**Hand-over after the customer visit: driverless scrubber-dryer for hard floors**

The customer rents cleaning machines to shops, stations and halls. They want a driverless scrubber-dryer that washes a floor and leaves it dry while people walk about. It goes out to a new site every few weeks. Untrained staff fill it, lean on it, run trolleys into it and bring it back dirty.

What they need:

- 300 machines a year.
- 40 L of clean water (40 kg). One filling should be used up before the dirty water has to be drained.
- Three hours of work on a charge, and full again within 6 hours.
- A scrubbed path at least 400 mm wide, dried in turns as well.
- Through doorways 900 mm clear, and a turn-round in a 1.4 m aisle.
- No more than 1,000 mm long and 1,250 mm high with everything shut.
- No more than 180 kg dry, for their vans' tail lifts.
- 1 m/s between areas, up ramps of 5 degrees and over door sills of 6 mm, with full tanks.
- It must stop before it reaches a person and also on touch, to IEC 63327. It must stay put on a ramp without power, yet one person must be able to push a dead machine away.
- 500 N on top, from someone leaning, must do no harm.
- Between hires, whatever scrubs and dries the floor comes off by hand, and the dirty side can be rinsed out.
- Indoor use at 5 to 40 °C, with detergent, grit and standing water.

The maker is a small contract builder. It has machining, welding, sheet and tube work, printing and assembly in house. Its regular suppliers do castings, forgings, extrusions, mouldings, formed and foamed plastics, rubber, springs, coatings, harnesses and circuit boards.

## Design

**What full tanks do to three wheels**

I allow 150 kg dry, so 190 kg filled, or 1,864 N. A 5 degree ramp takes 190 × 9.81 × sin 5° = 162 N, and rolling drag adds perhaps 40 N. Sills, knocks and wet floors are the other load cases.

The machine has to turn in a 1.4 m aisle, so it must pivot on the spot. Either a driven, steered front wheel or two driven rear wheels with a caster can do that. With the mass centre 105 mm ahead of the axle and 427 mm between axle and caster contact, the front carries only 460 N. At a wet grip of 0.3 that gives 138 N, too little for the ramp. The rear pair carries 1,400 N and grips with 420 N, so I drive and steer with the rear pair.

The axle sits 300 mm ahead of the drying blade. Turning about it, the bumper's corner sweeps a radius of 557 mm, so the machine needs 1.12 m. An axle 210 mm further back would need 1.51 m.

Each wheel is a direct-drive hub motor rated at 12 N·m, 30 N·m peak. On a 100 mm radius the pair gives 240 N steadily and 600 N briefly. At 115 rpm it runs 1.2 m/s. A geared motor inboard of the wheel loses on room: the swinging squeegee arm passes about 100 mm off the centreline there, and the axle already ends at 125 mm.

The C45 axle stands still in a 10 mm hanger. A wheel load of 700 N at 59 mm, with 350 N sideways at the floor, makes 76 N·m, about 105 MPa at the flats. The section with the cable slot and keyway sees more, and the motor's torque too; its fatigue life is to be worked out. The cable of 8.5 mm leaves through the axle's 10 mm bore.

The caster hangs ahead of the frame. If it jams at a sill, 600 N at the floor puts 180 N·m into the deck, 300 mm up. Beside the harness windows only about 220 mm of 4 mm deck is left (590 mm³), which alone would see 300 MPa, beyond S235's yield. So the two 6 mm cheeks that carry the brush lift run on under the deck to the cross rib.

I estimate the filled mass centre at 450 mm high, still to be tested. The machine then balances at about 13 degrees. A 5 degree ramp with 0.5 m/s² of acceleration comes to 8. Two rollers 19 mm off the floor behind the wheels bear at 9.7 degrees.

**Tools that follow the floor**

One 400 mm disc would scrub the width, but it needs 170 mm more length than a pair of 230 mm discs, and I have only 101 mm in hand. It could reach back between the drive wheels only where the squeegee arm swings. Two discs it is, 464 mm across. Each has a 7 N·m gear motor. Half the deck's weight, 83 N, at a friction of 0.4 and 92 mm radius asks for about 3 N·m.

The squeegee spans 700 mm and is the widest thing on the machine, so it meets door frames first. A fixed bar would pass those knocks into the frame. Mine swings 30 degrees each way on a vertical post and is centred by two springs. Guard rollers stand at its ends, on ears 40 mm wide. A full 600 N knock, 27 mm above the middle of their 4 mm sheet, takes them to about 150 MPa; ears of 30 mm would see 200, right at yield. The bar is clamped in open slots so that it can slip out.

Both tools hang on parallel links 150 mm long and rise 40 mm. The brush deck weighs about 17 kg. The actuator leans at 45 degrees, so it pulls 167 / cos 45° = 236 N, against 500 N rated. Its screw is self-locking. It meets the floor at 30 mm of its 50 mm stroke, then its pin runs on in a slot, so the tool floats and presses with its own weight.

**Water above, battery below**

Tanks one behind the other would shift 40 kg by 247 mm as the water is used. That moves the mass centre 52 mm, half my margin ahead of the axle. Side by side, the shift goes across a 438 mm track instead.

The tanks are rotomoulded HDPE with 6 mm walls, which suits large hollow shapes at 300 a year and asks for generous radii. The relief valve opens at 7 kPa, which still puts 1,220 N on the recovery tank's 494 × 353 mm side, so two moulded tubes tie its sides together. Dirty water enters a basket that lifts out through a 108 × 154 mm mouth. A float ball guards the blower.

The battery is 25.6 V, 100 Ah, and lies low under the tank shelf. Most of the electronics hang ahead of the front bulkhead, away from the water. The stop button, bumper and low lidar open a contactor through a safety relay, and spring brakes then close in both hubs. A standby pack can hold the brakes open for pushing. Cables and hoses to the moving tools hang in loops with slack for lift and swing.

**Making and mending 300 a year**

The frame is laser-cut S235, located by tabs in slots and then welded and powder coated, so it needs few fixtures. The brush deck and the squeegee bar, which stand in dirty water, are stainless. The large covers are vacuum formed to a 3 mm wall, which needs one-sided tools, draft and routed edges. The smaller sensor bezels, needed in numbers, are injection moulded with walls near 2 mm. A few odd shapes are printed.

Assembly starts with the welded frame. Blower and pump go in, then the lifts from below, the hub motors, and the battery from the rear. Tanks drop in from above under a hold-down. Electronics, covers and squeegee follow. Changing the battery later means taking off the suction hose, the push handle and the rear cover, which is slow.

**Against the brief**

- **Clean water, 40 L:** about 40 L, but only filled to the roof (250 × 482 × 341 mm inside, less flutes and corners), with nothing in hand; to be tested.
- **One filling without draining:** missed. The full switch acts at about 26 L. For the other 14 L, over 222 × 482 mm, the recovery tank must grow by about 140 mm and all above it must rise as much, with the clean tank kept at 40 L; tipping and tie tubes are then to be worked out again.
- **Three hours:** 2,560 Wh / 850 W = 3.0 h, with nothing in reserve, so an ageing battery misses it. A larger one or a lower draw is to be worked out, then tested.
- **Recharge:** 100 Ah at 25 A is 4 h plus the taper; met with a 25 A charger, which is not part of the machine.
- **Path:** 464 mm, met in width. The discs stand 4 mm apart, and the bristles must splay to close that strip; to be tested, as is drying in turns.
- **Size:** 899 mm long and 1,100 mm high as drawn, met. The taller recovery tank makes it about 1,240 high, only 10 mm under the limit, and the deeper bumper and rear edge must share 101 mm of length; both are to be checked once drawn. The width is 700 mm, and 779 mm over both ends of the swing, so 900 mm doors are met, with 121 mm left for the side edges. The aisle is met at 1.12 m, or at most 1.32 m if the bumper takes all 101 mm.
- **Mass:** 150 kg estimated, with 30 kg in hand; to be weighed.
- **Speed and ramp:** 1.2 m/s, and 240 N against about 200 N; met on the level and up ramps when travelling with the tools raised. Down ramps it keeps to 0.8 m/s and at sills to 0.4 m/s, so there the 1 m/s is missed. That stays open: it takes a longer lidar field and a tougher caster mount, or the buyer's leave.
- **Sills:** the caster asks for about 330 N of the pair's 600, and the drive wheels need 48 N·m of their 60 peak, so met dry. They also need a grip of 0.36, so at 0.3 wet sills are missed from a standstill. So the controller must take every sill rolling. If it has stopped at one, it must first back off 0.2 m (not in the model yet), once the rear sonars find the way clear; at 0.5 m/s² it needs 0.16 m to reach 0.4 m/s. At that speed it carries 190 × 0.4² / 2 = 15 J, and lifting the drive wheels takes 1,400 × 0.006 = 8 J; to be tested. The caster meets the sill first, and if it jams, 600 N would need 25 mm to stop those 15 J, so its mount must be worked out and strengthened for a harder knock, then tested.
- **Stopping:** the brakes give 320 N, so 0.43 m from full speed. The 0.7 m lidar field leaves about 0.2 s to react, and a wet grip of 0.3 on the 1,070 N left on the rear pair while braking only just gives 320 N; both are to be measured, and the field lengthened to suit. Down the ramp it would take 0.87 m, so the controller keeps to 0.8 m/s there: 61 J against 320 − 162 = 158 N is 0.39 m. Stopping on touch is missed: the bumper cannot absorb such distances, and it covers only the front. It must become deeper, the speed must drop near people until the stop fits its give, and safety edges must guard the sides and rear, including the squeegee and the push handle, which stand out furthest there; depth and speed are to be worked out, and cost length and time. IEC 63327 is to be tested.
- **Parking and pushing:** 320 N holds against 162 N; met. Pushing on the level takes perhaps 40 N, but about 130 N if the machine dies with its tools down (22 kg at a friction of 0.4); to be tested. The standby pack lasts about half an hour.
- **500 N on top:** the pillars hold it (5 MPa if one takes it all); the 3 mm cover above them and the 3 mm hold-down sheet that carries them are to be worked out and tested. On the lidar, 500 N at 95 mm bends its 140 × 3 mm mast to about 226 MPa, against a yield of 235, so the mast must be stiffened.
- **Turnaround:** brushes peel off, and two knobs free the squeegee once its hose is pulled off; met. New blades still need a hex key and 14 screws. The basket lifts out for rinsing. The tank rinses through its mouth, but the drain's lip, 8 mm above the tank's floor, keeps back about 0.8 L; it and the seal round it must be sunk flush.
- **Surroundings:** not shown. Heat behind the covers at 40 °C and the sealing of motors and actuators are to be worked out; detergent, grit and trolley knocks are to be tested.
- **Volume:** the processes suit 300 a year; the machine is not costed.

To the buyer: the taller recovery tank and its drain, the battery's reserve, the stiffer lidar and caster mounts, the new bumper and edges, the longer lidar field, the backing off at sills and the slower running near people are not yet in the model that follows. All of them hold up its release.

design.py (build123d, millimetres) builds the pieces and their assembly, and ends with product, the parts list, where each made piece names the folder of its shop programs. Its other words: bodies: what moves as one, the first standing still; joins: how the copies of a body hold; joints: a tree, each at 0 in the pose drawn; stops: copies that meet at the end of a range; loops: pins that close a linkage; rolls: how it runs on the floor; springs: their two ends; cables: drawn only; order: each copy with the way it comes from, and how far; show: about six seconds of the product at work; along: threaded on before the wire is fixed; carries: the load of its use; yearly: how many are made in a year; spec: the ratings, loads, sizes and flows of such a product; drives: what moves each axis; tools: tool points with their payload. Part 1 of 5:

FILE: design.py
"""Autonomous floor scrubber-dryer, facing -y, with brushes and squeegee raised for travel."""

from functools import cache
from math import asin, cos, degrees, dist, hypot, pi, radians, sin, sqrt, tan

from build123d import *


SIDES = (1, -1)  # +x is the robot's left
UP = (Align.CENTER, Align.CENTER, Align.MIN)
DOWN = (Align.CENTER, Align.CENTER, Align.MAX)
CUT = Mode.SUBTRACT
K_BRAKE, K_ROLL = 0.38, 0.5  # place of the neutral layer in a tight bend and in a rolled one

# Covers
SKIN = 3  # formed wall
SEAM = 1
LEAN, LOW_LEAN = 3, 1.2  # the sides lean in, above and below the waist
WAIST_Z, HEM_Z, HALF = 325, 328, 300
FACE_DEPTH = 9  # face and top cover lie this far inside the white sides
FACE_ROWS = [(748, -387, 1300, 160), (1020, -377, 1000, 160)]  # z, front, radius of the front, radius of the corners
FACE_Z, FACE_END = (692, 1016), -170
TOOLING_HOLES = [(s * x, z) for x, z in ((88, 702), (125, 702), (125, 730)) for s in SIDES]  # in the face, under the shell
SHELL_ROWS = [(352, -419, 3000, 140), (560, -412, 2300, 152), (760, -400, 1500, 166), (1030, -383, 1100, 172)]
CHIN, CHIN_ANGLE, CHIN_BEVEL = (-388, 750), 57, 0.28  # the shell ends in a slanted plane, and falls toward it
CHIN_HALF, CHIN_R, CHIN_Z = 231, 128, 745  # its lower part, seen from the front
SHELL_TOP = [(-236, 983), (190, 970), (236, 953)]
DIAGONAL_FOOT, DIAGONAL_ANGLE, DIAGONAL_SHOWS, DIAGONAL_T = (-238, 348), 52, 42, 4
DIAGONAL_SCREWS = [(190, 32), (280, 32), (372, 11), (380, 32), (478, 32), (648, 11)]  # along and across the diagonal
STRIP_W, STRIP_T = 8, 2
STRIPS = {"Front strip": (75, 11, 610), "Middle strip": (40, 21.5, 695), "Rear strip": (92, 32, 610)}  # start along and across the diagonal, and length
BAND_PLAN, BAND_FOOT = (-403, 3000, 140), (-410, 3000, 128)  # at the waist and at the skirt
BAND_Z, BAND_END, BAND_RISE, SKIRT_HALF = 184, -190, 7, 302
BROW_HALF, BROW_Z = 222, 298  # raised field of the sensor band
SLOT_Z, SLOT_WALL, SLOT_HALF, SLOT_END = 120, -320, 292, -212
TRAY_PLAN, TRAY_Z, SKIRT_Z = (-421, 3000, 132), 68, 58
BUMPER_Z, BUMPER, BUMPER_FOOT, BUMPER_END = 78, (15, 17, 7), (3, 13), -246  # bead: reach, height, radius; foot: thickness, and height over the bead's middle
BUMPER_ROOM, TAPE, TAPE_END = (1.5, 10, 13), (11.5, 13.5, 6), -280  # overtravel chamber and switch strip: from, to, height
PANEL_CREASE, PANEL_TAPER, PANEL_BEVEL, PANEL_FRONT = (315, -168), 4, 18, -197
PANEL_REAR = [(2, 68), (272, 412), (322, 890)]
PANEL_TOP = 933
TOP_PROFILE, TOP_EDGE, TOP_TAIL, TOP_LOW = [(-380, 1042), (130, 1016), (388, 920)], 12, 40, 891
RIM_Z = 1018.5  # lower edge of the top cover above the face
WELL, WELL_Y, WELL_Z = (404, 224), -50, 985  # tank well under the lid
LID, LID_GAP = (462, 274, 9), 0.2
REAR_Z, REAR_Y, REAR_LEAN, REAR_START = (226, 890), 322, 4, 277
REAR_HALF, REAR_CORNER = 266, 58
EYE_X, EYE_Z, EYE_D, EYE_W, EYE_GAP = 111, 923, 100, 9, 8
FACE_POD, BAND_POD, SIDE_POD = (148, 812), (181, 239), (-96, 245)
POD, SIDE_BEZEL, SONAR = (80, 54, 26), (72, 42, 18), (54, 30, 13)  # width, height, corner radius
BAR_Z, BAR_HALF = (706, 746), (63, 86)  # camera bar
FUNNEL, FUNNEL_Z = (116, 64, 6), 255
NOSE_Y, NOSE_HALF, NOSE_Z, NOSE_TIP = -332, 52, (972, 1041), -399
NOSE_BOW, NOSE_FACET = 25, (-379, 1013)  # rise of the barrel, and foot and crown of the arched facet under it
RIM_EARS, NOTCH_FLOOR = [(102, 1022), (76, 1046)], 393  # upright ears of the rim beside the nose; foot of the bevel round the camera bar

# Fittings on the covers
BAND_SCREWS, TRAY_SCREWS, RIM_SCREWS = [(-204, 290)], [(-266, 95)], [(70, 1025), (-70, 1025)]
FACE_POD_FLOOR, BAND_POD_FLOOR, POD_DEPTH = 356, 390, 14  # from the middle of the robot, forward
EYE_BACK, EYE_BOARD_D, EYE_PCD, BOARD_T = 349, 110, 56, 1.6
CAMERA, FLOOR_CAMERA, CAMERA_DEPTH = (90, 24, 8, 45), (50, 20, 2, 36), 25  # width, height, corner radius, pitch of the screws
BAR_FRONT, FUNNEL_THROAT = 391, 376
DRAFT, NOSE_SPLIT, NOSE_PLATE = 0.018, 1018, 4  # taper of moulded walls, parting line and plates of the nose
LIDAR_D, LIDAR_Z = 88, (1045, 1083, 1100)
LOW_LIDAR_Y, LOW_LIDAR_Z, LOW_LIDAR_D = -366, (123, 170), 52
NOSE_SCREWS = [(s * 34, y) for y in (-352, -310) for s in SIDES]
LOW_PLUG_Y = -334
LOW_LIDAR_SCREWS = [(s * 17, LOW_PLUG_Y) for s in SIDES]
BLOCK, BLOCK_REACH, REAR_BLOCK_T = 22, 16, 20  # blocks behind the covers
PANEL_BLOCKS_LOW, PANEL_BLOCKS_HIGH, FACE_BLOCK_Y = (-137, 120), (580, 760), -196
REAR_SCREWS = [(s * 176, z) for z in (286, 877) for s in SIDES]
REAR_BLOCK_HOLES = [(s * 12, -14) for s in SIDES]
SCREEN, SCREEN_Y, BUTTON_AT, RELEASE_AT = (264, 176), 255, (185, 250), (-185, 180)
HINGE_X, HINGE_REACH, HINGE_PITCH, HINGE_PIN = 110, 14, 24, (-1, 14)
VENT_Z, SOCKET_AT, CONTACT_AT, CONTACT_T, CLIP_Z = 410, (-80, 720), (90, 350), 5, 790
CLIP_BORE, CLIP_MOUTH, CLIP_WALL = 24.4, 21, 2.2
REAR_POD, REAR_CAMERA_AT = (163, 350), (100, 620)
HANDLE_AT, HANDLE_POST, HANDLE_BAR, HANDLE_FOOT = (150, 850), (16, 100), (75, 50, 28), 12  # the bar: back and up from the posts, diameter
TAPE_LEAD, RAM_LEAD = (160, BUMPER_Z), (-12, 280)
PILLARS = [(s * 184, WELL_Y + y) for y in (-90, 90) for s in SIDES]
COLLAR_W, WELL_DRAIN_AT, WELL_HOSE_D, WELL_HOSE_HOLES = 9, (-20, 20), 16, [(-132, 332), (-178, 284)]  # the hose passes the ledge and the deck

# Frame
SHEET, DECK_T, CHEEK_T, HANGER_T = 3, 4, 6, 10
DECK_Z, FRONT_Y, RIB_Y, GUARD_X = 300, -312, -50, 262  # top of the deck, front of the front wall, back of the rib, inside of the wheel guards
BULKHEAD_Y, SHELF_Z, TANK_TOP = (-235, 270), 533, 890  # inner faces
SHELF_HALF, FLANGE = 254, 30
CHEEK_KNEE, CHEEK_TAIL = (-254, 250, 30), 20  # the frame cheeks run on to the cross rib: knee of their underside with its radius, and depth at the rib
TAB, TAB_PLAY = 20, 0.2  # the welded plates are located by tabs in slots
DECK_TABS = {"front wall": (-200, 200), "rib": (-110, 110), "bulkhead": (-265, 265), "gusset": (185,), "hanger": (-20, 110), "guard": (25, 125), "cheek": (-270, -100), "tip leg": (130, 185)}
CASTER_TAB, ROOF_TAB, TRAY_RIB_TAB, POST_TAB, SHELF_TAB, FRAME_TABS = 125, 200, -355, -175, 225, ((400, 860), (853,))
CLINCH = {4: (5.4, 7.9, 2), 5: (6.4, 8.7, 2), 6: (8.7, 11, 4)}  # hole, body and height of self-clinching nuts
DECK_WINDOW, BULKHEAD_WINDOW, RIB_HOLE = (176, 46, 10), (230, 54, 15), 30  # ways of the harness
DECK_WINDOW_AT, BULKHEAD_WINDOW_AT, RIB_HOLES = (152, -273), (135, 345), [(100, 264), (50, 264)]
HOLD_SCREWS_FRONT = [(x, TANK_TOP + 19) for x in (-120, 0, 120)]
HOLD_SCREWS_REAR = [(x, 292) for x in (-210, -70, 70, 210)]
PILLAR_D, PILLAR_TAP, PILLAR_L = 12, 13, WELL_Z - SKIN - TANK_TOP
CASTER_Y, CASTER_Z, CASTER_D, CASTER_TRAIL, CASTER_HOLES = -357, 90, 65, 20, (80, 60)
BATTERY, BATTERY_AT, BEARER_T = (220, 370, 180), (-55, -42), 10  # far forward: filled, the mass centre lies 105 ahead of the axle
STOP_REACH, LOAD_SOCKET, CHARGE_PORT = 22, (-60, 120), (55, 150)
TRAY_BOLTS, TRAY_TONGUE = [(x, BATTERY[1] / 2 + STOP_REACH) for x in (70, -70, 25, -25)], 85  # from the battery's middle; the outer two hold the stops
STRAP_X, STRAP_Y, TRAY_RIB_X, GROMMET_D, ACCESS_D = BATTERY[0] / 2 + 28, 55, 100, 16, 16
PUMP_AT, VALVE_AT, STRAINER_AT, TEE_AT = (-245, 30), (-209, -80), (-215, 250), (-209, -195)
PUMP_PITCH, VALVE_PITCH, STRAINER_PITCH, TEE_PITCH = (64, 50), (48, 0), (68, 0), (48, 0)
PUMP_PORTS, VALVE_PORTS = [(36, 78, 38), (36, 32, 38)], [(0, 34, 18), (0, -34, 18)]  # tips of the barbs, the inlet first
STRAINER_PORTS, TEE_PORTS = [(-14, 0, -28), (14, 0, -28)], [(0, 24, 30), (10, -24, 30), (-10, -24, 30)]
TIP_AT, TIP_ROLLER, TIP_LEG = (209, 208, 39), (40, 10.2, 19.7), 20  # the anti-tip rollers clear the foot of a ramp, and bear before the robot tips

# Electrics on the bulkheads: (x, z), width and height, pitch of the screws
COMPUTER = ((0, 825), (200, 110), (186, 80))
DRIVER_SIZE, DRIVER_PITCH, DRIVERS_AT = (150, 97), (138, 60), [(-130, 580), (130, 580)]
CONVERTER = ((175, 440), (100, 74), (88, 0))
CONTACTOR = ((50, 440), (76, 50), (64, 0))
RELAY = ((130, 705), (110, 70), (98, 0))
CHARGE_GUARD = ((0, 548), (110, 50), (98, 0))
STANDBY = ((175, 830), (110, 74), (98, 0))
BOARD, BOARD_PITCH, BASE_BOARD_AT, FUSE_BOARD_AT, STANDOFF = (160, 100), (150, 90), (-120, 705), (-120, 445), 10

# Drive wheels
WHEEL_Y, WHEEL_R, HANGER_X, TYRE_Z = 90, 100, 160, (24, 94)
AXLE_FLATS, AXLE_END, AXLE_BORE, HUB_CABLE = 17, -35, 10, 8.5
LEAD_Z, LEAD_W, LEAD_FLOOR, STATOR_END = (24, 37), 8, 0.5, 52  # slot where the cores leave the axle, and end of the stator's hub
READER_TURN, BRAKE_LEAD = -40, (-33, -24)
COVER_SEAT, DRUM_SEAT = 41.98, 34.98  # N7, for bearings 6004 and 6003
KEY_W, KEY_FLOOR, CIRCLIP_GROOVE, DRUM_TAP = 6, 6.5, (19, 1.3), 12
INNER_BEARING_Z, OUTER_BEARING_Z, KEY_Z, CIRCLIP_Z = 16, 79, (30, 70), 74
DRUM_D, DRUM_Z, MAGNET_D, MAGNET_Z, DRUM_FLOOR, COVER_PCD, DISC_PCD = 170, (22, 88), 150, (29, 57), 78, 160, 76

# Both lifts
LINK, LINK_Z, CHEEK_X = 150, (130, 190), 28
LIFT, STROKE = 40, 50  # height of the raised tools, and stroke of the actuators
TOOL_FLOAT = STROKE  # slot of the lower pin: at full stroke a tool follows the floor 40 up and 27 down
REACH = sqrt(LINK**2 - (LIFT / 2) ** 2)
LINK_X, TIE_Y, TIE_D, TIE_SPIGOT, TOOL_TAB = CHEEK_X + CHEEK_T + 1.7, 28, 16, 10, 135
RAM_Y, RAM_Z, RAM_LENGTH, RAM_PLUG, RAM_ANGLE = 12, 260, 155, 42, 45  # upper pin; the actuator leans back from the plumb
RAM_WAY = [0, sin(radians(RAM_ANGLE)), -cos(radians(RAM_ANGLE))]
RAM_FOOT = (RAM_Y + RAM_LENGTH * RAM_WAY[1], RAM_Z + RAM_LENGTH * RAM_WAY[2])
LANDING = hypot(RAM_LENGTH - LIFT * RAM_WAY[2], LIFT * RAM_WAY[1]) - RAM_LENGTH  # stroke at which a tool meets a level floor
PIVOT_PIN, RAM_PIN = (10, LINK_X + CHEEK_T + 0.5, 8, 1.05), (8, CHEEK_X - 1.2, 6, 0.75)  # diameter, half grip, groove and its width
RAM_SPACER, PIN_HOLES, LINK_BORE = (14, 8.3, 16.4), (10.2, 8.2), 12
BRUSH_LIFT_Y, SQUEEGEE_LIFT_Y, TOOL_Z = -288, 115, 99  # TOOL_Z: top of the brush deck and of the squeegee carrier

# Brush deck
BRUSH_X, BRUSH_Y, BRUSH_D, RIM_R, RIM_T = 117, -139, 230, 121, 2
BRUSH_Z, HUB_Z, LUG_PCD, MOTOR_PITCH, NOZZLE_R = (40, 64, 84), (68, 90, 93), 66, 84, 64
HOOP_X, HUB_CONE, LUG_SOCKET = BRUSH_X + 24, (26, 38), 11  # 35 of finger room beside each brush, which peels off its cone
HUB_BORE, HUB_KEYWAY, LUG_D = 14, (5, 9.3), 5  # keyway to DIN 6885
MAGNET, MAGNET_HOLE, CURTAIN_ANGLES, CURTAIN_LEG = (15, 5), 15.1, (20, 65, 115, 160), 80
RIM_LOW, RUBBER, CURTAIN_Z, CURTAIN_SCREW_Z = 70, 3, (54, 90), 80  # the curtain clears the floor until the bristles have lost 14

# Squeegee
POST_D, YOKE_Z, YOKE_D, WEB_Z, SWING = 25, (176, 280), 38, (200, 250), 30
SWING_STOP_D, SWING_STOP_REACH, POST_TAP, YOKE_TOP, WEB_TAB = 20, 150, 18, 289, 30
SPRING_HOOKS = [(x, y, YOKE_Z[0] + 8) for x, y in ((18, -62), (142, RIB_Y - DECK_T / 2))]  # on the yoke's tail and on the cross rib
SPRING = (2.5, 23, 22, 94)
YOKE_BORE, BUSH_SEAT = 26, [(29, 0), (28, 1), (28, 22), (26, 23)]  # diameter and depth
FRONT_ARC, REAR_ARC = (-111, 450), (10, 377)  # centre in y, and radius of the face that the blade lies on
FRONT_SPAN, REAR_SPAN, PINCH = 40, 57, 46.5  # half angles of the bar, and of the front blade, whose ends shut the chamber against the rear one
BAR_TOP, BAR_LOW, BAR_T, BLADE_SCREW_Z, STRAP_T = 95, 62, 4, 76, 1.5
FRONT_SCREWS, REAR_SCREWS_AT = (-37, -22, -7, 7, 22, 37), (-53, -39, -22, -7, 7, 22, 39, 53)  # degrees
NOTCH, BLADE_TIP, SPIGOT = (6, 16), 2, (38, 35, 40)
ROLLER_AT, ROLLER_D, ROLLER_Z, ROLLER_BORE, ROLLER_DISH = (310, 170), 72, (110, 130), 8.2, (26, 4)
TRAIL_AT, TRAIL_D, TRAIL_STEM, KNOB_AT, SPIGOT_Y = (200, 372), 36, 68, (80, 354), 363

# Tanks, water and vacuum
TANK_Y, TANK_WALL, TANK_R, NECK_Z = (-230, 264), 6, 25, 996
TANK_PAD, PADS_Y, TANK_ROOF = (400, 20, 6), (-192, 226), TANK_TOP - 4  # the foam is squeezed by a third
CLEAN_X, DIRTY_X = (-250, 12), (16, 250)
NECKS = [(-105, (90, 90, 45), 10), (114, (144, 190, 46), 18)]  # x, outline, and ledge round the mouth
TIES, TIE_CONE = [(-46, 685), (80, 685)], (48, 36)  # moulded tubes that hold the recovery tank's sides apart
FLUTES_Y, FLUTE_R, FLUTE_DEPTH = (-110, 17, 144), 60, 7
PIPE_D, DRAIN_D, DRAIN_OFF, SEAL_WALL, ELBOW_R = 40, 25, 26, 4, 30
DRAIN_Y, DRAIN_BARB, DRAIN_IN = (215, 290), 20, 14  # the port in the floor and the start of the hose; how far the elbow enters
INLET_AT, DRAINS = (114, 828), [(-203, 485), (203, 485)]  # (x, z)
LEVEL_SWITCHES, LEVELS, RELIEF_AT = [(-100, 140), (160, 140)], (570, 805), (70, 140)  # in the tanks' roofs, above the water
INLET_Y, STANDPIPE_AT, STANDPIPE_Z, OUTLET_AT = (25, 392), (141, -98), (512, 868), (-205, 120)
GRIP = 0.95  # bore of rubber seals and cuffs, as a share of their pipe
BASKET_LOW, BASKET_DEPTH, BASKET_WALL, BASKET_BRIM = 770, 95, 2, 4
BLOWER_FLANGE, BLOWER_GAP, BLOWER_TURN = 5.5, 3, -135
BLOWER_OUTLET, MUFFLER_LEAD, MUFFLER_DROP = (-75, -48, -46), 24, 143
EXHAUST_AT = tuple(Vector(STANDPIPE_AT) + Vector(BLOWER_OUTLET[0] - MUFFLER_LEAD - ELBOW_R, BLOWER_OUTLET[1]).rotate(Axis.Z, BLOWER_TURN))[:2]
CAGE_OFF, BALL_D, CAGE_LOW = 54, 44, -84
GASKET_T, GASKET_D, BLOWER_PCD, PIPE_WALL = 4, 80, 164, 2
CAP_GAP, CAP_SKIRT = 2.8, 8  # the vacuum draws the recovery cap down on its foam

# Plugs on the boards, (u, v) from the board's middle
FUSE_PLUGS = {"battery": (-52, -30), "contactor": (-4, -30), **{name: (28 * k - 56, 33) for k, name in enumerate(("base", "converter", "brushes", "blower"))}, "wheels": (56, 33)}
TERMINAL_PITCH = 20  # of the M5 screw terminals for battery, contactor and wheels
FUSE_HOLDERS = {name: (u + (8 if name == "wheels" else 3), 10) for name, (u, v) in FUSE_PLUGS.items() if v > 0}
BASE_ROWS = {35: ("key", "sonar 2", "eye 2", "sonar 1", "eye 1", "level 2", "level 1", "computer", "safety", "drivers"),
             -35: ("sonar 6", "sonar 4", "supply", "pump", "squeegee lift", "valve", "brush lift", "blower", "sonar 3", "sonar 5")}
BASE_PLUGS = {name: (15 * k - 67.5, v) for v, row in BASE_ROWS.items() for k, name in enumerate(row)} | {"sonar 7": (70, 20), "sonar 8": (70, 10), "lift rail": (36, -8)}
VOLTS = 25.6
BEND = 3.3  # bend radius of cables and hoses, in diameters


# ---------------------------------------------------------------- sketches and features


def outline(*corners):
    """A flat face through corners (u, v) or (u, v, radius)."""
    points, edges, ends = [Vector(c[0], c[1]) for c in corners], [], []
    for k, corner in enumerate(corners):
        p = points[k]
        a, b = (points[k - 1] - p).normalized(), (points[(k + 1) % len(points)] - p).normalized()
        if len(corner) > 2 and corner[2]:
            half, r = radians(a.get_angle(b)) / 2, corner[2]
            ends.append((p + a * (r / tan(half)), p + (a + b).normalized() * (r / sin(half) - r), p + b * (r / tan(half))))
        else:
            ends.append((p,))
    for k, end in enumerate(ends):
        if (ends[k - 1][-1] - end[0]).length > 1e-6:
            edges.append(Edge.make_line(ends[k - 1][-1], end[0]))
        if len(end) == 3:
            edges.append(Edge.make_three_point_arc(*end))
    return upward(Face(Wire(edges)))


def upward(face):
    return face if face.normal_at().Z > 0 else -face


def symmetric(*half):
    """An outline from its half at +u."""
    return outline(*half, *[(-c[0], *c[1:]) for c in reversed(half)])


def window(u0, v0, u1, v1, r=0):
    return outline((u0, v0, r), (u1, v0, r), (u1, v1, r), (u0, v1, r))


def pad(w, h, r=0, at=(0, 0)):
    return window(at[0] - w / 2, at[1] - h / 2, at[0] + w / 2, at[1] + h / 2, r)


def disc(d, at=(0, 0)):
    return Face(Wire.make_circle(d / 2, Plane((at[0], at[1], 0))))


def discs(d, places):
    return [disc(d, at) for at in places]


def both(*places):
    return [(s * u, v) for u, v in places for s in SIDES]


def grid(du, dv, at=(0, 0)):
    return list(dict.fromkeys((at[0] + a * du / 2, at[1] + b * dv / 2) for b in SIDES for a in SIDES))


def circle_of(d, count, first=0, at=(0, 0)):
    return [(at[0] + d / 2 * cos(radians(first + 360 * k / count)), at[1] + d / 2 * sin(radians(first + 360 * k / count))) for k in range(count)]


def pierced(face, *holes):
    return upward(face.cut(*holes).faces()[0]) if holes else face


def tabbed(face, t, level=(), upright=()):
    """The face with tabs on its level and upright edges, which end 0.5 short in a plate t thick."""
    return upward((face + [*[pad(TAB, 2 * t - 1, 0, at) for at in level], *[pad(2 * t - 1, TAB, 0, at) for at in upright]]).faces()[0])


def slots(t, level=(), upright=()):
    """Slots for the tabs of a plate t thick."""
    length, width = TAB + TAB_PLAY, t + TAB_PLAY
    return [pad(length, width, 0, at) for at in level] + [pad(width, length, 0, at) for at in upright]


def prism(face, low, high, plane=Plane.XY):
    """The face, drawn on the plane and extruded from low to high along its normal."""
    return Solid.extrude(plane.offset(low) * face, plane.z_dir * (high - low))


def rod(d, low, high, at=(0, 0), plane=Plane.XY):
    return prism(disc(d, at), low, high, plane)


def rods(d, low, high, places, plane=Plane.XY):
    return [rod(d, low, high, at, plane) for at in places]


def lofted(*sections, plane=Plane.XY, ruled=True):
    """A solid through (height, face) sections."""
    return Solid.make_loft([plane.offset(h) * face.outer_wire() for h, face in sections], ruled)


def turned(*profile):
    """A solid of revolution about z from (diameter, z) or (diameter, z, radius) corners."""
    return Solid.revolve(Plane.XZ * outline(*[(c[0] / 2, *c[1:]) for c in profile]), 360, Axis.Z)


def behind(solid, point, normal):
    """What lies behind the plane through the point."""
    return solid.split(Plane(origin=point, z_dir=normal), Keep.BOTTOM).solids()[0]


def seat(point, way, x=None):
    """A place whose z points the given way."""
    return Plane(origin=point, x_dir=x, z_dir=way).location


def plate(flat, thickness):
    with BuildPart() as part:
        extrude(flat, amount=thickness)
    return part.part


def unfolded(outside, height, t):
    """Where a point at this height on a square flange lies in the flat; the inner radius is one thickness."""
    return outside + (height - 4 * t + pi / 2 * t * (1 + K_BRAKE)) * (1 if outside > 0 else -1)


def folded(flat, t, flanges):
    """Sheet with square flanges (direction in the flat, distance of the outer face, 1 up or -1 down), the outermost first; tabs beside a flange stay flat."""
    sheet, allowance = prism(flat, 0, t), pi / 2 * t * (1 + K_BRAKE)
    for (du, dv), outside, sense in flanges:
        way = Vector(du, dv)
        start = way * (outside - 2 * t)
        hinge = Axis(start + Vector(0, 0, 2 * t if sense > 0 else -t), way.cross(Vector(0, 0, sense)))
        base = behind(sheet, start, way)
        beyond = [sheet & prism(pad(3000, 3000), skip, 500, Plane(origin=start, z_dir=way)) for skip in (0, allowance)]
        tabs, legs = [[part for part in parts.solids() if (abs(part.bounding_box().size.X - TAB) < 0.01) == is_tab] for parts, is_tab in zip(beyond, (True, False))]
        roots = [f for f in base.faces() if abs((f.center() - start).dot(way)) < 1e-4 and f.normal_at().dot(way) > 0.999 and f.area > TAB * t + 1]
        sheet = base.fuse(*tabs, *[Solid.revolve(f, 90, hinge) for f in roots], *[leg.translate(-way * allowance).rotate(hinge, 90) for leg in legs]).solids()[0]
    with BuildPart() as part:
        add(sheet)
    return part.part


def mirrored(piece):
    with BuildPart() as part:
        add(piece.mirror(Plane.YZ))
    return part.part


# ---------------------------------------------------------------- the outer form


def side_x(z, depth=0):
    """Half width of the leaning white side at this height, less a depth."""
    return HALF + SKIN - (z - WAIST_Z) * tan(radians(LEAN)) - depth / cos(radians(LEAN))


def low_x(z, depth=0):
    """Half width of the grey skirt at this height, less a depth."""
    return SKIRT_HALF - (z - SKIRT_Z) * tan(radians(LOW_LEAN)) - depth


def lean_place(side, depth, thickness, half_width=side_x, lean=LEAN):
    """Place of a flat piece drawn in (y, height), whose outer face lies this deep under a leaning side."""
    depth += thickness * (side > 0)
    return seat((side * half_width(0, depth), 0, 0), (cos(radians(lean)), 0, side * sin(radians(lean))), (0, 1, 0)) * Pos(0, -depth * tan(radians(lean)))


def diagonal(along, across, *radius):
    """(y, z) of a point measured up the shell's slanted edge and rearward from it."""
    c, s = cos(radians(DIAGONAL_ANGLE)), sin(radians(DIAGONAL_ANGLE))
    return (DIAGONAL_FOOT[0] + along * c + across * s, DIAGONAL_FOOT[1] + along * s - across * c, *radius)


def diagonal_at(z, across, *radius):
    return (DIAGONAL_FOOT[0] + (z - DIAGONAL_FOOT[1]) / tan(radians(DIAGONAL_ANGLE)) + across / sin(radians(DIAGONAL_ANGLE)), z, *radius)


def plan(front, bow, corner, half, back, inset=0, tail=0):
    """Plan of the body: a bowed front, round corners, straight sides, and a back with corners of radius tail."""
    front, bow, corner, half = front + inset, bow - inset, corner - inset, half - inset
    turn = asin((half - corner) / (bow - corner))
    cy = front + bow - (bow - corner) * cos(turn)

    def bend(s, a):
        return (s * (half - corner + corner * sin(a)), cy - corner * cos(a))

    def rear(s, a):
        return (s * (half - tail + tail * cos(a)), back - tail + tail * sin(a))

    arc, line, mid = Edge.make_three_point_arc, Edge.make_line, (turn + pi / 2) / 2
    edges = [line(rear(-1, 0), bend(-1, pi / 2)), arc(bend(-1, pi / 2), bend(-1, mid), bend(-1, turn)), arc(bend(-1, turn), (0, front), bend(1, turn)),
             arc(bend(1, turn), bend(1, mid), bend(1, pi / 2)), line(bend(1, pi / 2), rear(1, 0))]
    edges += [arc(rear(1, 0), rear(1, pi / 4), rear(1, pi / 2))] if tail else []
    edges += [line(rear(1, pi / 2), rear(-1, pi / 2))]
    edges += [arc(rear(-1, pi / 2), rear(-1, pi / 4), rear(-1, 0))] if tail else []
    return Face(Wire(edges))


def face_row(z):
    (z0, *low), (z1, *high) = FACE_ROWS
    return [a + (b - a) * (z - z0) / (z1 - z0) for a, b in zip(low, high)] + [side_x(z, FACE_DEPTH)]


def face_seat(x, z):
    """A place on the bowed front of the face, pointing out."""
    front, bow = face_row(z)[:2]
    rise = (FACE_ROWS[1][1] - FACE_ROWS[0][1]) / (FACE_ROWS[1][0] - FACE_ROWS[0][0])
    return seat((x, front + bow - sqrt(bow**2 - x**2), z), (x / bow, -sqrt(1 - (x / bow) ** 2), rise))


def side_cuts(face, reach, at, lean=LEAN):
    """An outline in (y, z), true at half width at, cut into both sides as far as reach (x, z); each cut stands square to the other side, which lies on the router."""
    planes = [Plane(origin=(s * (at - 700 * sin(radians(lean))), 0, 700 * (1 - cos(radians(lean)))), x_dir=(0, 1, 0), z_dir=(cos(radians(lean)), 0, -s * sin(radians(lean)))) for s in SIDES]
    depth = reach[0] - at - (reach[1] - 700) * sin(radians(lean))
    return [(face, depth, 120, planes[0]), (face, -120, -depth, planes[1])]


def formed(form, cuts, holes=()):
    """A vacuum-formed cover: the form less its inside, trimmed by (face, low, high, plane) cuts and drilled at (place, d)."""
    with BuildPart() as part:
        add(form(0))
        add(form(SKIN), mode=CUT)
        add([prism(*cut) for cut in cuts] + [at * rod(d, -2 * SKIN, 2) for at, d in holes], mode=CUT)
    return part.part


@cache
def face_form(inset, past=0):
    past += inset > 0
    return lofted(*[(z, plan(*face_row(z), FACE_END + past, inset)) for z in (FACE_Z[0] - past, FACE_Z[1] + past)])


def eye_arc(grow=0):
    """The upper arc of an eye, about the eye's middle."""
    with BuildSketch() as arc:
        Circle(EYE_D / 2 + grow)
        Circle(EYE_D / 2 - EYE_W - grow, mode=CUT)
        add(window(-EYE_D, EYE_GAP / 2 - grow, EYE_D, EYE_D), mode=Mode.INTERSECT)
        fillet(arc.vertices(), 3.2 + grow)
    return arc.sketch.face()


def face_cuts():
    front = [Pos(s * EYE_X, EYE_Z) * Rot(0, 0, a) * eye_arc() for s in SIDES for a in (0, 180)]
    front += [pad(*POD, at) for at in both(FACE_POD)]
    front += [window(-NOSE_HALF - 0.5, NOSE_Z[0] - 0.5, NOSE_HALF + 0.5, 1040, 4), pad(104, 32, 6, (0, sum(BAR_Z) / 2))]
    under_shell = outline((-310, 680), (-150, 680), (-150, TOP_LOW + 3), (-246, TOP_LOW + 3, 12))
    return [(f, 300, 450, Plane.XZ) for f in front] + side_cuts(under_shell, (215, FACE_Z[0]), 262)


def face_holes():
    return [(face_seat(x, z), 5) for x, z in TOOLING_HOLES]


@cache
def make_face_cover():
    return formed(face_form, face_cuts(), face_holes())


def chin_plane(depth):
    """The slanted plane in which the white shell ends round the face, moved into the shell."""
    way = Vector(0, sin(radians(CHIN_ANGLE)), -cos(radians(CHIN_ANGLE)))
    return Plane(origin=Vector(0, *CHIN) + way * depth, x_dir=(1, 0, 0), z_dir=way)


def chin_section(depth, inset):
    """What lies outside the bevel round the face, in the chin plane at this depth."""
    plane, stand = chin_plane(depth), SKIN + 0.6 + CHIN_BEVEL * depth - 1.14 * inset
    low, high = [plan(*face_row(z), -60, -stand).outer_wire().edges() for z in (600, 1100)]
    points = []
    for k, count in enumerate((5, 9, 8, 9, 5)):
        for n in range(count + (k == 4)):
            a, b = low[k].position_at(n / count) + Vector(0, 0, 600), high[k].position_at(n / count) + Vector(0, 0, 1100)
            points.append(a + (b - a) * ((plane.origin - a).dot(plane.z_dir) / (b - a).dot(plane.z_dir)))
    end = plane.to_local_coords(points[-1]).Y
    frame = [points[-1], *[plane.from_local_coords(p) for p in ((400, end), (400, 300), (-400, 300), (-400, end))], points[0]]
    steps = [0]
    for k, count in enumerate((5, 9, 8, 9, 5)):
        steps += [steps[-1] + (n + 1) * (160, 235, 250, 235, 160)[k] / count for n in range(count)]
    return Wire([Edge.make_spline(points, parameters=steps), *[Edge.make_line(a, b) for a, b in zip(frame, frame[1:])]])


def hem_row(z, inset, back, shift=0):
    """A section of the chamfer along the shell's lower edge."""
    front, bow, corner = BAND_PLAN
    share = (z - WAIST_Z) / (SHELL_ROWS[0][0] - WAIST_Z)
    return (z, plan(front - 5 + (SHELL_ROWS[0][1] - front + 5) * share + shift, bow, corner, side_x(z), back, inset))


@cache
def shell_form(inset, past=0):
    past += inset > 0
    rows = [(z, plan(*row, side_x(z), 300 + past, inset)) for z, *row in SHELL_ROWS]
    form = lofted(*rows, ruled=False).fuse(lofted(hem_row(WAIST_Z - 2 - past, inset, 300 + past), rows[0]))
    form = behind(form, chin_plane(-5 - min(past, 8)).origin, -chin_plane(0).z_dir)
    form = form.cut(Solid.make_loft([chin_section(depth, inset) for depth in (-25, 90)], True))
    form = form.cut(lofted(*[(NOTCH_FLOOR - 1.15 * inset + grow * tan(radians(30)), bar_outline(grow, 775)) for grow in (-3, 20)], plane=Plane.XZ)).solids()[0]
    (y0, z0), (y1, z1) = SHELL_TOP[:2]
    for s in SIDES:  # the top edges roll in toward the top cover
        a, b = [Vector(s * side_x(z, FACE_DEPTH - SKIN - 0.8 + 1.06 * inset), y, z) for y, z in ((y0, z0), (y1, z1))]
        form = behind(form, a, (b - a).cross(Vector(-s * sin(radians(22)), 0, cos(radians(22)))) * s)
    return form


def bar_outline(grow=0, top=BAR_Z[1]):
    flare = (BAR_HALF[1] - BAR_HALF[0]) / (BAR_Z[1] - BAR_Z[0])
    return symmetric((BAR_HALF[0] + 0.6 * grow, BAR_Z[0] - grow, 7 + grow), (BAR_HALF[0] + flare * (top - BAR_Z[0]) + 1.15 * grow, top))


def shell_cuts():
    run = 1 / tan(radians(CHIN_ANGLE))
    brow = CHIN[0] + (SHELL_TOP[0][1] - CHIN[1]) * run
    upper = outline((CHIN[0] - 60 * run, CHIN[1] - 60), (brow, SHELL_TOP[0][1], 30), (*SHELL_TOP[1], 80), diagonal_at(SHELL_TOP[2][1], 0, 10),
                    diagonal_at(600, 0), (400, 600), (400, 1100), (-480, 1100), (-480, CHIN[1] - 60))
    lower = outline(diagonal_at(620, 0), diagonal_at(HEM_Z, 0, 50), (-480, HEM_Z), (-480, 60), (400, 60), (400, 620))
    front = [bar_outline(0.6, 775), symmetric((CHIN_HALF, CHIN_Z, CHIN_R), (CHIN_HALF, 1080)), window(-262, 220, 262, HEM_Z, 3.2)]
    return side_cuts(upper, (185, 780), 256) + side_cuts(lower, (252, HEM_Z), 256) + [(f, 310, 450, Plane.XZ) for f in front]


@cache
def make_front_shell():
    return formed(shell_form, shell_cuts())


def diagonal_band_flat():
    strip = outline(diagonal_at(SHELL_ROWS[0][0] + 4, -22), (-259, WAIST_Z + SEAM), diagonal_at(WAIST_Z + SEAM, DIAGONAL_SHOWS + 8),
                    diagonal_at(PANEL_TOP - 3, DIAGONAL_SHOWS + 8, 3), diagonal_at(SHELL_TOP[2][1], 0), diagonal_at(SHELL_TOP[2][1] - 2, -22))
    return pierced(strip, *discs(3.4, [diagonal(*at) for at in DIAGONAL_SCREWS]))


@cache
def make_diagonal_band():
    return plate(diagonal_band_flat(), DIAGONAL_T)


def strip_flat(name):
    start, line, length = STRIPS[name]
    return pierced(window(0, -STRIP_W / 2, length, STRIP_W / 2, 2), *discs(3.4, [(u - start, 0) for u, v in DIAGONAL_SCREWS if v == line]))


@cache
def make_front_strip():
    return plate(strip_flat("Front strip"), STRIP_T)


@cache
def make_middle_strip():
    return plate(strip_flat("Middle strip"), STRIP_T)


@cache
def make_rear_strip():
    return plate(strip_flat("Rear strip"), STRIP_T)


def panel_x(y, depth=0):
    return PANEL_CREASE[0] - (y - PANEL_CREASE[1]) * tan(radians(PANEL_TAPER)) - depth / cos(radians(PANEL_TAPER))


def panel_seat(side, y, z, depth=0):
    way = Vector(side * cos(radians(PANEL_TAPER)), sin(radians(PANEL_TAPER)), 0)
    return seat((side * panel_x(y, depth), y, z), way, Vector(0, 0, 1).cross(way))


@cache
def panel_form(inset, past=0):
    """A flat field that tapers rearward, with a bevel along each edge but the top and bottom ones."""
    past += inset > 0
    form = prism(window(-220 - past, 45 - past, 345 + past, 955 + past), 262 - past, 330, Plane.YZ)

    def on_side(along, across, stand):
        y, z = diagonal(along, across)
        return Vector(side_x(z) + stand, y, z)

    edge = on_side(0, DIAGONAL_SHOWS, 0.6)
    facets = [(Vector(*PANEL_CREASE, 0), Vector(1, tan(radians(PANEL_TAPER)), 0)),
              (Vector(SKIRT_HALF + SKIN + 0.6, PANEL_FRONT, 0), Vector(1, -tan(radians(PANEL_BEVEL)), 0)),
              (edge, (on_side(0, DIAGONAL_SHOWS + 10, 0.6 + 10 * tan(radians(PANEL_BEVEL))) - edge).cross(on_side(100, DIAGONAL_SHOWS, 0.6) - edge))]
    for (y0, z0), (y1, z1) in zip(PANEL_REAR, PANEL_REAR[1:]):
        a, b = Vector(panel_x(y0, 5), y0, z0), Vector(panel_x(y1, 5), y1, z1)
        field = facets[0][1].normalized()
        facets.append((a, field + (b - a).cross(field).normalized() * tan(radians(PANEL_BEVEL))))
    for point, way in facets:
        form = behind(form, point - way.normalized() * inset, way)
    return form


def panel_cuts():
    knee = DIAGONAL_FOOT[1] + (PANEL_FRONT - diagonal_at(DIAGONAL_FOOT[1], DIAGONAL_SHOWS)[0]) * tan(radians(DIAGONAL_ANGLE))
    shape = outline((PANEL_FRONT, PANEL_REAR[0][1], 3), (*PANEL_REAR[0], 12), (*PANEL_REAR[1], 60), (*PANEL_REAR[2], 8),
                    diagonal_at(PANEL_TOP, DIAGONAL_SHOWS, 4), (PANEL_FRONT, knee, 50))
    return [(face, -80, 5, Plane(panel_seat(1, 0, 0))) for face in (pierced(window(-260, 0, 400, 1000), shape), pad(*SIDE_BEZEL, SIDE_POD))]


@cache
def make_left_panel():
    return formed(panel_form, panel_cuts())


@cache
def make_right_panel():
    return mirrored(make_left_panel())


def band_section(z, rise, back, inset):
    front, bow, corner = [a + (b - a) * (z - SKIRT_Z) / (WAIST_Z - SKIRT_Z) for a, b in zip(BAND_FOOT, BAND_PLAN)]
    return (z, plan(front - rise, bow, corner, low_x(z) + rise / 2, back, inset))


@cache
def band_field(inset, past=0):
    return lofted(*[band_section(z, BAND_RISE, -240, inset) for z in (SKIRT_Z - past, WAIST_Z + past)])


@cache
def band_form(inset, past=0):
    """The grey band, with a raised field across its front."""
    past += inset > 0
    base = lofted(*[band_section(z, 0, BAND_END + past, inset) for z in (SKIRT_Z - past, WAIST_Z + past)])
    ramp = lofted(*[(depth, symmetric((BROW_HALF + out - 1.15 * inset + 12, 0), (BROW_HALF + out - 1.15 * inset, BROW_Z + up - 1.45 * inset, 50 + out - inset)))
                    for depth, out, up in ((350, 30, 63), (420, -9, -10))], plane=Plane.XZ)
    return base.fuse(band_field(inset, past) & ramp).solids()[0]


def band_cuts():
    slot = outline((-440, 30), (SLOT_END, 30), (SLOT_END, BAND_Z, 5.5), (-440, BAND_Z))
    front = [pad(*POD, at) for at in both(BAND_POD)] + [pad(*FUNNEL, (0, FUNNEL_Z)), window(-268, 30, 268, BAND_Z, 3.2)]
    return side_cuts(slot, (258, BAND_Z), 262, LOW_LEAN) + [(f, 300, 450, Plane.XZ) for f in front]


def skirt_seats(places):
    return [lean_place(s, 0, 0, low_x, LOW_LEAN) * Pos(y, z) * Rot(90 - 90 * s, 0, 0) for y, z in places for s in SIDES]


def band_holes():
    return [(at, 4.5) for at in skirt_seats(BAND_SCREWS)]


@cache
def make_sensor_band():
    return formed(band_form, band_cuts(), band_holes())


def tray_rim(inset, low, high, back):
    return lofted(*[(z, plan(*TRAY_PLAN, SKIRT_HALF, back, inset + SKIRT_HALF - low_x(z))) for z in (low, high)])


@cache
def tray_form(inset, past=0):
    """Rim, floor and back wall of the lidar slot."""
    past += inset > 0
    back = SLOT_END - SEAM + past
    rim = tray_rim(inset, TRAY_Z - past, SLOT_Z - inset, back)
    rim = rim.chamfer(7 - 0.59 * inset, None, [e for e in rim.edges().group_by(Axis.Z)[-1] if e.center().Y < back - 1])
    rim = rim.fillet(6 - inset, [e for e in rim.edges() if e.center().Y < back - 1 and e.center().Z > SLOT_Z - 12 and e.bounding_box().size.Z < 0.5])

    def wall(z):
        half = SLOT_HALF - inset + low_x(z) - low_x(SLOT_Z)
        return (z, symmetric((half, slot_y(z) + inset, 12 - inset), (half, back)))

    return rim.fuse(lofted(wall(SLOT_Z - 14), wall(BAND_Z - SEAM + past))).solids()[0]


def slot_y(z):
    return SLOT_WALL + (z - SLOT_Z) * tan(radians(LOW_LEAN))


def tape_seat():
    """Where the lead of the tape switch passes through the tray's rim."""
    (x, z), (front, bow, _) = TAPE_LEAD, TRAY_PLAN
    return seat((x, front + bow - sqrt(bow**2 - x**2) + SKIRT_HALF - low_x(z), z), (0, -1, 0))


def tray_holes():
    return [(at, 4.5) for at in [*skirt_seats(TRAY_SCREWS), tape_seat()]]


@cache
def make_slot_tray():
    return formed(tray_form, [], tray_holes())


def top_z(y):
    (y0, z0), (y1, z1) = TOP_PROFILE[:2] if y < TOP_PROFILE[1][0] else TOP_PROFILE[1:]
    return z0 + (z1 - z0) * (y - y0) / (y1 - y0)


def top_seat(x, y):
    """A place on the top cover, pointing out."""
    return seat((x, y, top_z(y)), (0, top_z(y) - top_z(y + 1), 1), (1, 0, 0))


def rim_ears(inset):
    """Beside the nose the rim stands upright, where elsewhere it is rounded off."""
    ears = lofted(*[(z, plan(*face_row(z), -200, inset)) for z in (1000, 1060)]) & prism(symmetric(*[(x - 1.5 * inset, z) for x, z in RIM_EARS]), 355, 400, Plane.XZ)
    roof = Plane(top_seat(0, NOSE_Y)).offset(-inset)
    ears = behind(ears.solids()[0], roof.origin, roof.z_dir)
    return ears.fillet(4.5 - inset, [ears.faces().sort_by(Axis.Z)[-1].edges().sort_by(Axis.Y)[0]])


@cache
def top_form(inset, past=0):
    past += inset > 0
    rear = TOP_PROFILE[2][0] - inset
    form = lofted(*[(z, plan(*face_row(z), rear - (z - TOP_LOW) * tan(radians(LEAN)), inset, TOP_TAIL - inset)) for z in (TOP_LOW - past, 1060)])
    front, back = [Plane(top_seat(0, y)).offset(-inset) for y in (-420, 420)]
    knee = front.origin + front.y_dir * ((back.origin - front.origin).dot(back.z_dir) / front.y_dir.dot(back.z_dir))
    form = form.cut(prism(outline((front.origin.Y, front.origin.Z), (knee.Y, knee.Z, 120 - inset), (back.origin.Y, back.origin.Z), (420, 1100), (-420, 1100)), -320, 320, Plane.YZ)).solids()[0]
    roof = [e for f in form.faces() if f.normal_at().Z > 0.8 for e in f.edges()]
    form = form.fillet(TOP_EDGE - inset, [e for e in roof if sum(e.is_same(o) for o in roof) == 1])
    well = lofted(*[(z, pad(WELL[0] + 2 * out, WELL[1] + 2 * out, 30 + out, (0, WELL_Y))) for z, out in ((WELL_Z - inset, 0.9 * inset), (WELL_Z + 70, 7 + inset))])
    form = form.cut(well.fillet(6 + inset, well.edges().group_by(Axis.Z)[0])).solids()[0]
    mouth = next(f for f in form.faces() if f.inner_wires()).inner_wires()[0]
    return form.fillet(7 - inset, mouth.edges()).fuse(rim_ears(inset + 0.3)).solids()[0]


def nose_plan(grow=0, tip=NOSE_TIP):
    half = NOSE_HALF + grow
    edges = [Edge.make_three_point_arc((-half, tip + NOSE_BOW), (0, tip), (half, tip + NOSE_BOW)), Edge.make_line((half, tip + NOSE_BOW), (half, NOSE_Y)),
             Edge.make_three_point_arc((half, NOSE_Y), (0, NOSE_Y + half), (-half, NOSE_Y)), Edge.make_line((-half, NOSE_Y), (-half, tip + NOSE_BOW))]
    return Face(Wire(edges))


def top_cuts():
    under = outline((-420, 860), (215, 860), (215, 940, 12), (FACE_END + SEAM, 940), (FACE_END + SEAM, RIM_Z, 3.2), (-420, RIM_Z))
    above = [neck_plan(0, 3), neck_plan(1, 3), pad(SCREEN[0] - 18, SCREEN[1] - 26, 6, (0, SCREEN_Y - 1))]
    return [*side_cuts(under, (204, FACE_Z[1]), 208), (window(-214, 860, 214, RIM_Z, 3.2), 230, 450, Plane.XZ),
            (nose_plan(0.6, -430), FACE_Z[1] - 1, 1060, Plane.XY)] + [(f, 925, 1060, Plane.XY) for f in above]


def top_holes():
    holes = [(Pos(x, y, WELL_Z), 5.5) for x, y in PILLARS] + [(face_seat(x, z), 3.4) for x, z in RIM_SCREWS] + [(Pos(*WELL_DRAIN_AT, WELL_Z), 20.5)]
    holes += [(top_seat(x, y), 22.3) for x, y in [*both(BUTTON_AT), RELEASE_AT]]  # IEC 60947-5-1 panel holes
    return holes + [(at * Pos(u, -HINGE_REACH), 4.5) for at in hinge_places() for u in (-HINGE_PITCH / 2, HINGE_PITCH / 2)]


def hinge_places():
    return [top_seat(0, WELL_Y) * Pos(s * HINGE_X, -LID[1] / 2 - 4) for s in SIDES]


@cache
def make_top_cover():
    return formed(top_form, top_cuts(), top_holes())


@cache
def lid_form(inset, past=0):
    past += inset > 0
    w, d, h = LID
    form = lofted(*[(z, pad(w - 2 * run, d - 2 * run, 44 - run)) for z in (LID_GAP - past, h - inset) for run in [z / 4 + inset]])
    return form.fillet(8 - inset, form.edges().group_by(Axis.Z)[-1])


def lid_cuts():
    return [(pad(90, 22, 10, (0, LID[1] / 2 - 36)), 0, 20, Plane.XY)]  # finger slot


def lid_holes():
    return [(Pos(s * HINGE_X + u, -LID[1] / 2 - 4 + 2 * HINGE_REACH, LID[2]), 4.5) for s in SIDES for u in (-HINGE_PITCH / 2, HINGE_PITCH / 2)]


@cache
def make_lid():
    return formed(lid_form, lid_cuts(), lid_holes())


def rear_y(z):
    return REAR_Y + (z - REAR_Z[0]) * tan(radians(REAR_LEAN))


def rear_seat(x, z):
    """A place on the rear cover, pointing out, with y upward."""
    return seat((x, rear_y(z), z), (0, cos(radians(REAR_LEAN)), -sin(radians(REAR_LEAN))), (-1, 0, 0))


@cache
def rear_form(inset, past=0):
    past += inset > 0
    form = prism(window(-300, 200, 300, 420), REAR_Z[0] - past, REAR_Z[1] + past)
    back = Plane(rear_seat(0, REAR_Z[0])).offset(-inset)
    form = behind(form, back.origin, back.z_dir)
    for s in SIDES:
        form = behind(form, (s * (REAR_HALF - inset), REAR_START, REAR_Z[0]), (s, tan(radians(LEAN)), 0.003))
    form = form.fillet(REAR_CORNER - inset, [e for e in form.edges() if e.length > 600 and e.center().Y > REAR_START])
    return behind(form, (0, REAR_START - past, 0), (0, -1, 0))

def rear_cuts():
    vents = [pad(90, 9, 3.5, (x, VENT_Z + 18 * k)) for x in (-130, 130) for k in range(5)]
    ports = discs(DRAIN_D + 14, DRAINS)  # the drain plugs pass, so that the hoses stay on their tanks
    ports += discs(HANDLE_POST[0] + 2, both(HANDLE_AT)) + [pad(*SIDE_BEZEL, at) for at in both(REAR_POD)]
    return [(f, -400, -300, Plane.XZ) for f in vents + ports]


def rear_holes():
    holes = [(rear_seat(x, z), 4.5) for x, z in REAR_SCREWS] + [(rear_seat(*SOCKET_AT), 24.3), (rear_seat(*INLET_AT), PIPE_D + 2 * SEAL_WALL)]
    holes += [(rear_seat(*REAR_CAMERA_AT) * Pos(u * CAMERA[3] / 2, 0), 3.4 if u else 14) for u in (-1, 0, 1)] + [(rear_seat(*at), 13) for at in both(CONTACT_AT)]
    return holes + [(rear_seat(x, z) * Pos(u, 0), 5.5) for x, z in both(CONTACT_AT) for u in (-15, 15)] + [(rear_seat(x, CLIP_Z), 4.5) for x, _ in DRAINS]


@cache
def make_rear_cover():
    return formed(rear_form, rear_cuts(), rear_holes())


# ---------------------------------------------------------------- fittings on the covers


def nose_plate(y):
    """Thickness of the nose's floor and roof, which taper rearward."""
    return NOSE_PLATE - (y - NOSE_TIP) * DRAFT


def nose_slope(inset):
    foot, crown = NOSE_FACET
    return prism(outline((inset + foot, NOSE_Z[0] - 1), (inset + NOSE_TIP - 1, crown), (-410, crown), (-410, NOSE_Z[0] - 1)), -60, 60, Plane.YZ)


def nose_hollow():
    """The inside of the nose, open to the rear."""
    def room(front, half):
        return lofted(*[(-y, window(-half - (y - front) * DRAFT, NOSE_Z[0] + nose_plate(y), half + (y - front) * DRAFT, NOSE_Z[1] - nose_plate(y), 2)) for y in (front, -250)], plane=Plane.XZ)

    bow = nose_plan().edges().sort_by(Axis.Y)[0]
    front = rod(2 * (bow.radius - SKIN), *NOSE_Z, tuple(bow.arc_center))
    return (room(NOSE_TIP, NOSE_HALF - 4) & front).cut(nose_slope(SKIN)).fuse(room(NOSE_Y, NOSE_HALF + 6)).solids()[0]


@cache
def nose_moulding():
    low, high = NOSE_Z
    wing = lofted((NOSE_SPLIT, window(-80, -380, 80, -350)), (1032, window(-79.5, -380, 79.5, -350))) & top_form(SKIN)
    with BuildPart() as nose:
        add(lofted(*[(z, nose_plan(-less, NOSE_TIP + less)) for z in (low, NOSE_SPLIT, high) for less in [DRAFT * abs(z - NOSE_SPLIT)]]))
        fillet(nose.edges().group_by(Axis.Z)[-1], 2)
        add([nose_slope(0), *[prism(outline((s * 47, low - 0.5), (s * 53, low + 5.5), (s * 53, low - 0.5)), 333, 400, Plane.XZ) for s in SIDES]], mode=CUT)
        add(wing - lofted(*[(z, plan(*face_row(z), -200, SKIN + t)) for z, t in ((NOSE_SPLIT - 1, 6.4), (1033, 5.4))]))  # wings under the top cover
        add([nose_hollow()], mode=CUT)
        add(rods(4.5, low, low + 5, NOSE_SCREWS) + rods(4.5, high - 5, high, lidar_screws()), mode=CUT)
        add([Pos(0, NOSE_Y) * turned((0, z), (d + 1, z), (d, z + run), (0, z + run)) for d, z, run in ((52, low, 5), (20, high, -5))], mode=CUT)
    return nose.part


@cache
def make_nose():
    with BuildPart() as nose:
        add(nose_moulding())
        add([face_seat(x, z) * rod(2.3, -12, 0) for x, z in RIM_SCREWS], mode=CUT)
    return nose.part


def lidar_screws():
    return circle_of(42, 3, 90, (0, NOSE_Y))


@cache
def make_lidar_base():
    with BuildPart() as base:
        add([rod(LIDAR_D - 6, NOSE_Z[1], LIDAR_Z[0], (0, NOSE_Y)), rod(14, NOSE_Z[1] - 14, NOSE_Z[1], (0, NOSE_Y)), rod(66, LIDAR_Z[0], LIDAR_Z[1], (0, NOSE_Y))])
        add(rods(4, NOSE_Z[1], NOSE_Z[1] + 8, lidar_screws()), mode=CUT)
    return base.part


@cache
def make_lidar_window():
    return ring(LIDAR_D, 76, LIDAR_Z[1] - LIDAR_Z[0])


@cache
def make_lidar_cap():
    with BuildPart() as cap:
        Cylinder(LIDAR_D / 2, LIDAR_Z[2] - LIDAR_Z[1], align=UP)
        fillet(cap.edges().group_by(Axis.Z)[-1], 3)
        Cylinder(LIDAR_D / 2 + 2, 2, align=UP)
    return cap.part


@cache
def make_lidar_mount():
    low = LOW_LIDAR_Z[1]
    with BuildPart() as mount:
        add(prism(symmetric((68, -398, 38), (68, SLOT_WALL - 2, 3)), low, BAND_Z))
        fillet(mount.edges().group_by(Axis.Z)[0], 2)
        add(prism(symmetric((65, -395, 35), (65, SLOT_WALL - 5, 2)), low + 3, BAND_Z), mode=CUT)
        add(rods(11, low, BAND_Z, LOW_LIDAR_SCREWS))
        add(rods(4.5, low, BAND_Z, LOW_LIDAR_SCREWS) + [rod(14, low, BAND_Z, (0, LOW_PLUG_Y))], mode=CUT)
    return mount.part


@cache
def make_low_lidar():
    low, high = LOW_LIDAR_Z
    d = LOW_LIDAR_D
    with BuildPart() as lidar:
        add(Pos(0, LOW_LIDAR_Y) * turned((0, low), (d, low, 4), (d, low + 15), (d - 4, low + 16), (d - 4, high), (0, high)))
        add(prism(window(-27, -350, 27, SLOT_WALL - 3, 4), low + 14, high))
        add(rod(10, high, BAND_Z - 2, (0, LOW_PLUG_Y)))
        add(rods(4, high - 10, high, LOW_LIDAR_SCREWS), mode=CUT)
    return lidar.part


@cache
def make_left_eye():
    """A light guide: a shallow cup behind the face, with two arcs that stand through it."""
    at = (EYE_X, EYE_Z)
    with BuildPart() as eye:
        add(rod(EYE_BOARD_D + 2, EYE_BACK, 400, at, Plane.XZ) & face_form(SKIN))
        add([prism(Pos(*at) * Rot(0, 0, a) * eye_arc(-0.3), EYE_BACK + 5, 400, Plane.XZ) & face_form(-0.4) for a in (0, 180)])
        add(rod(EYE_BOARD_D - 4, EYE_BACK, 400, at, Plane.XZ).cut(*rods(9, 340, 410, circle_of(EYE_PCD, 3, 90, at), Plane.XZ)) & face_form(SKIN + 3), mode=CUT)
        add(rods(2.3, EYE_BACK, EYE_BACK + 10, circle_of(EYE_PCD, 3, 90, at), Plane.XZ), mode=CUT)
    return eye.part


@cache
def make_right_eye():
    return mirrored(make_left_eye())


def eye_board_flat():
    return pierced(disc(EYE_BOARD_D), *discs(3.2, circle_of(EYE_PCD, 3, 90)))


@cache
def make_eye_board():
    return plate(eye_board_flat(), BOARD_T)


def flared(size, at, *rows):
    """A solid through (distance forward, growth) sections of a rounded outline."""
    w, h, r = size[:3]
    return lofted(*[(front, pad(w + 2 * grow, h + 2 * grow, r + grow, at)) for front, grow in rows], plane=Plane.XZ)


def bezel(form, size, at, front, cup, hollows):
    """A cup whose rim follows its cover, with a flange to bond behind it."""
    with BuildPart() as part:
        add((flared(size, at, (front - 35, 6), (front + 25, 6)) & form(SKIN)) - form(SKIN + 2.2))
        add((flared(size, at, (front - 35, 0.1), (front + 25, -0.6)) & form(-0.8)) - form(SKIN + 1))
        add(cup & form(1))
        for hollow in hollows:
            add(hollow, mode=CUT)
    return part.part


def pod_hollows(size, at, floor, lip):
    """The dish in front, and the sonar's seat behind it."""
    return [flared(size, at, (floor, -lip), (floor + 6, 4 - lip), (floor + 40, 5.5 - lip)), flared(SONAR, at, (floor - POD_DEPTH - 1, 0.3), (floor + 1, 0.1))]
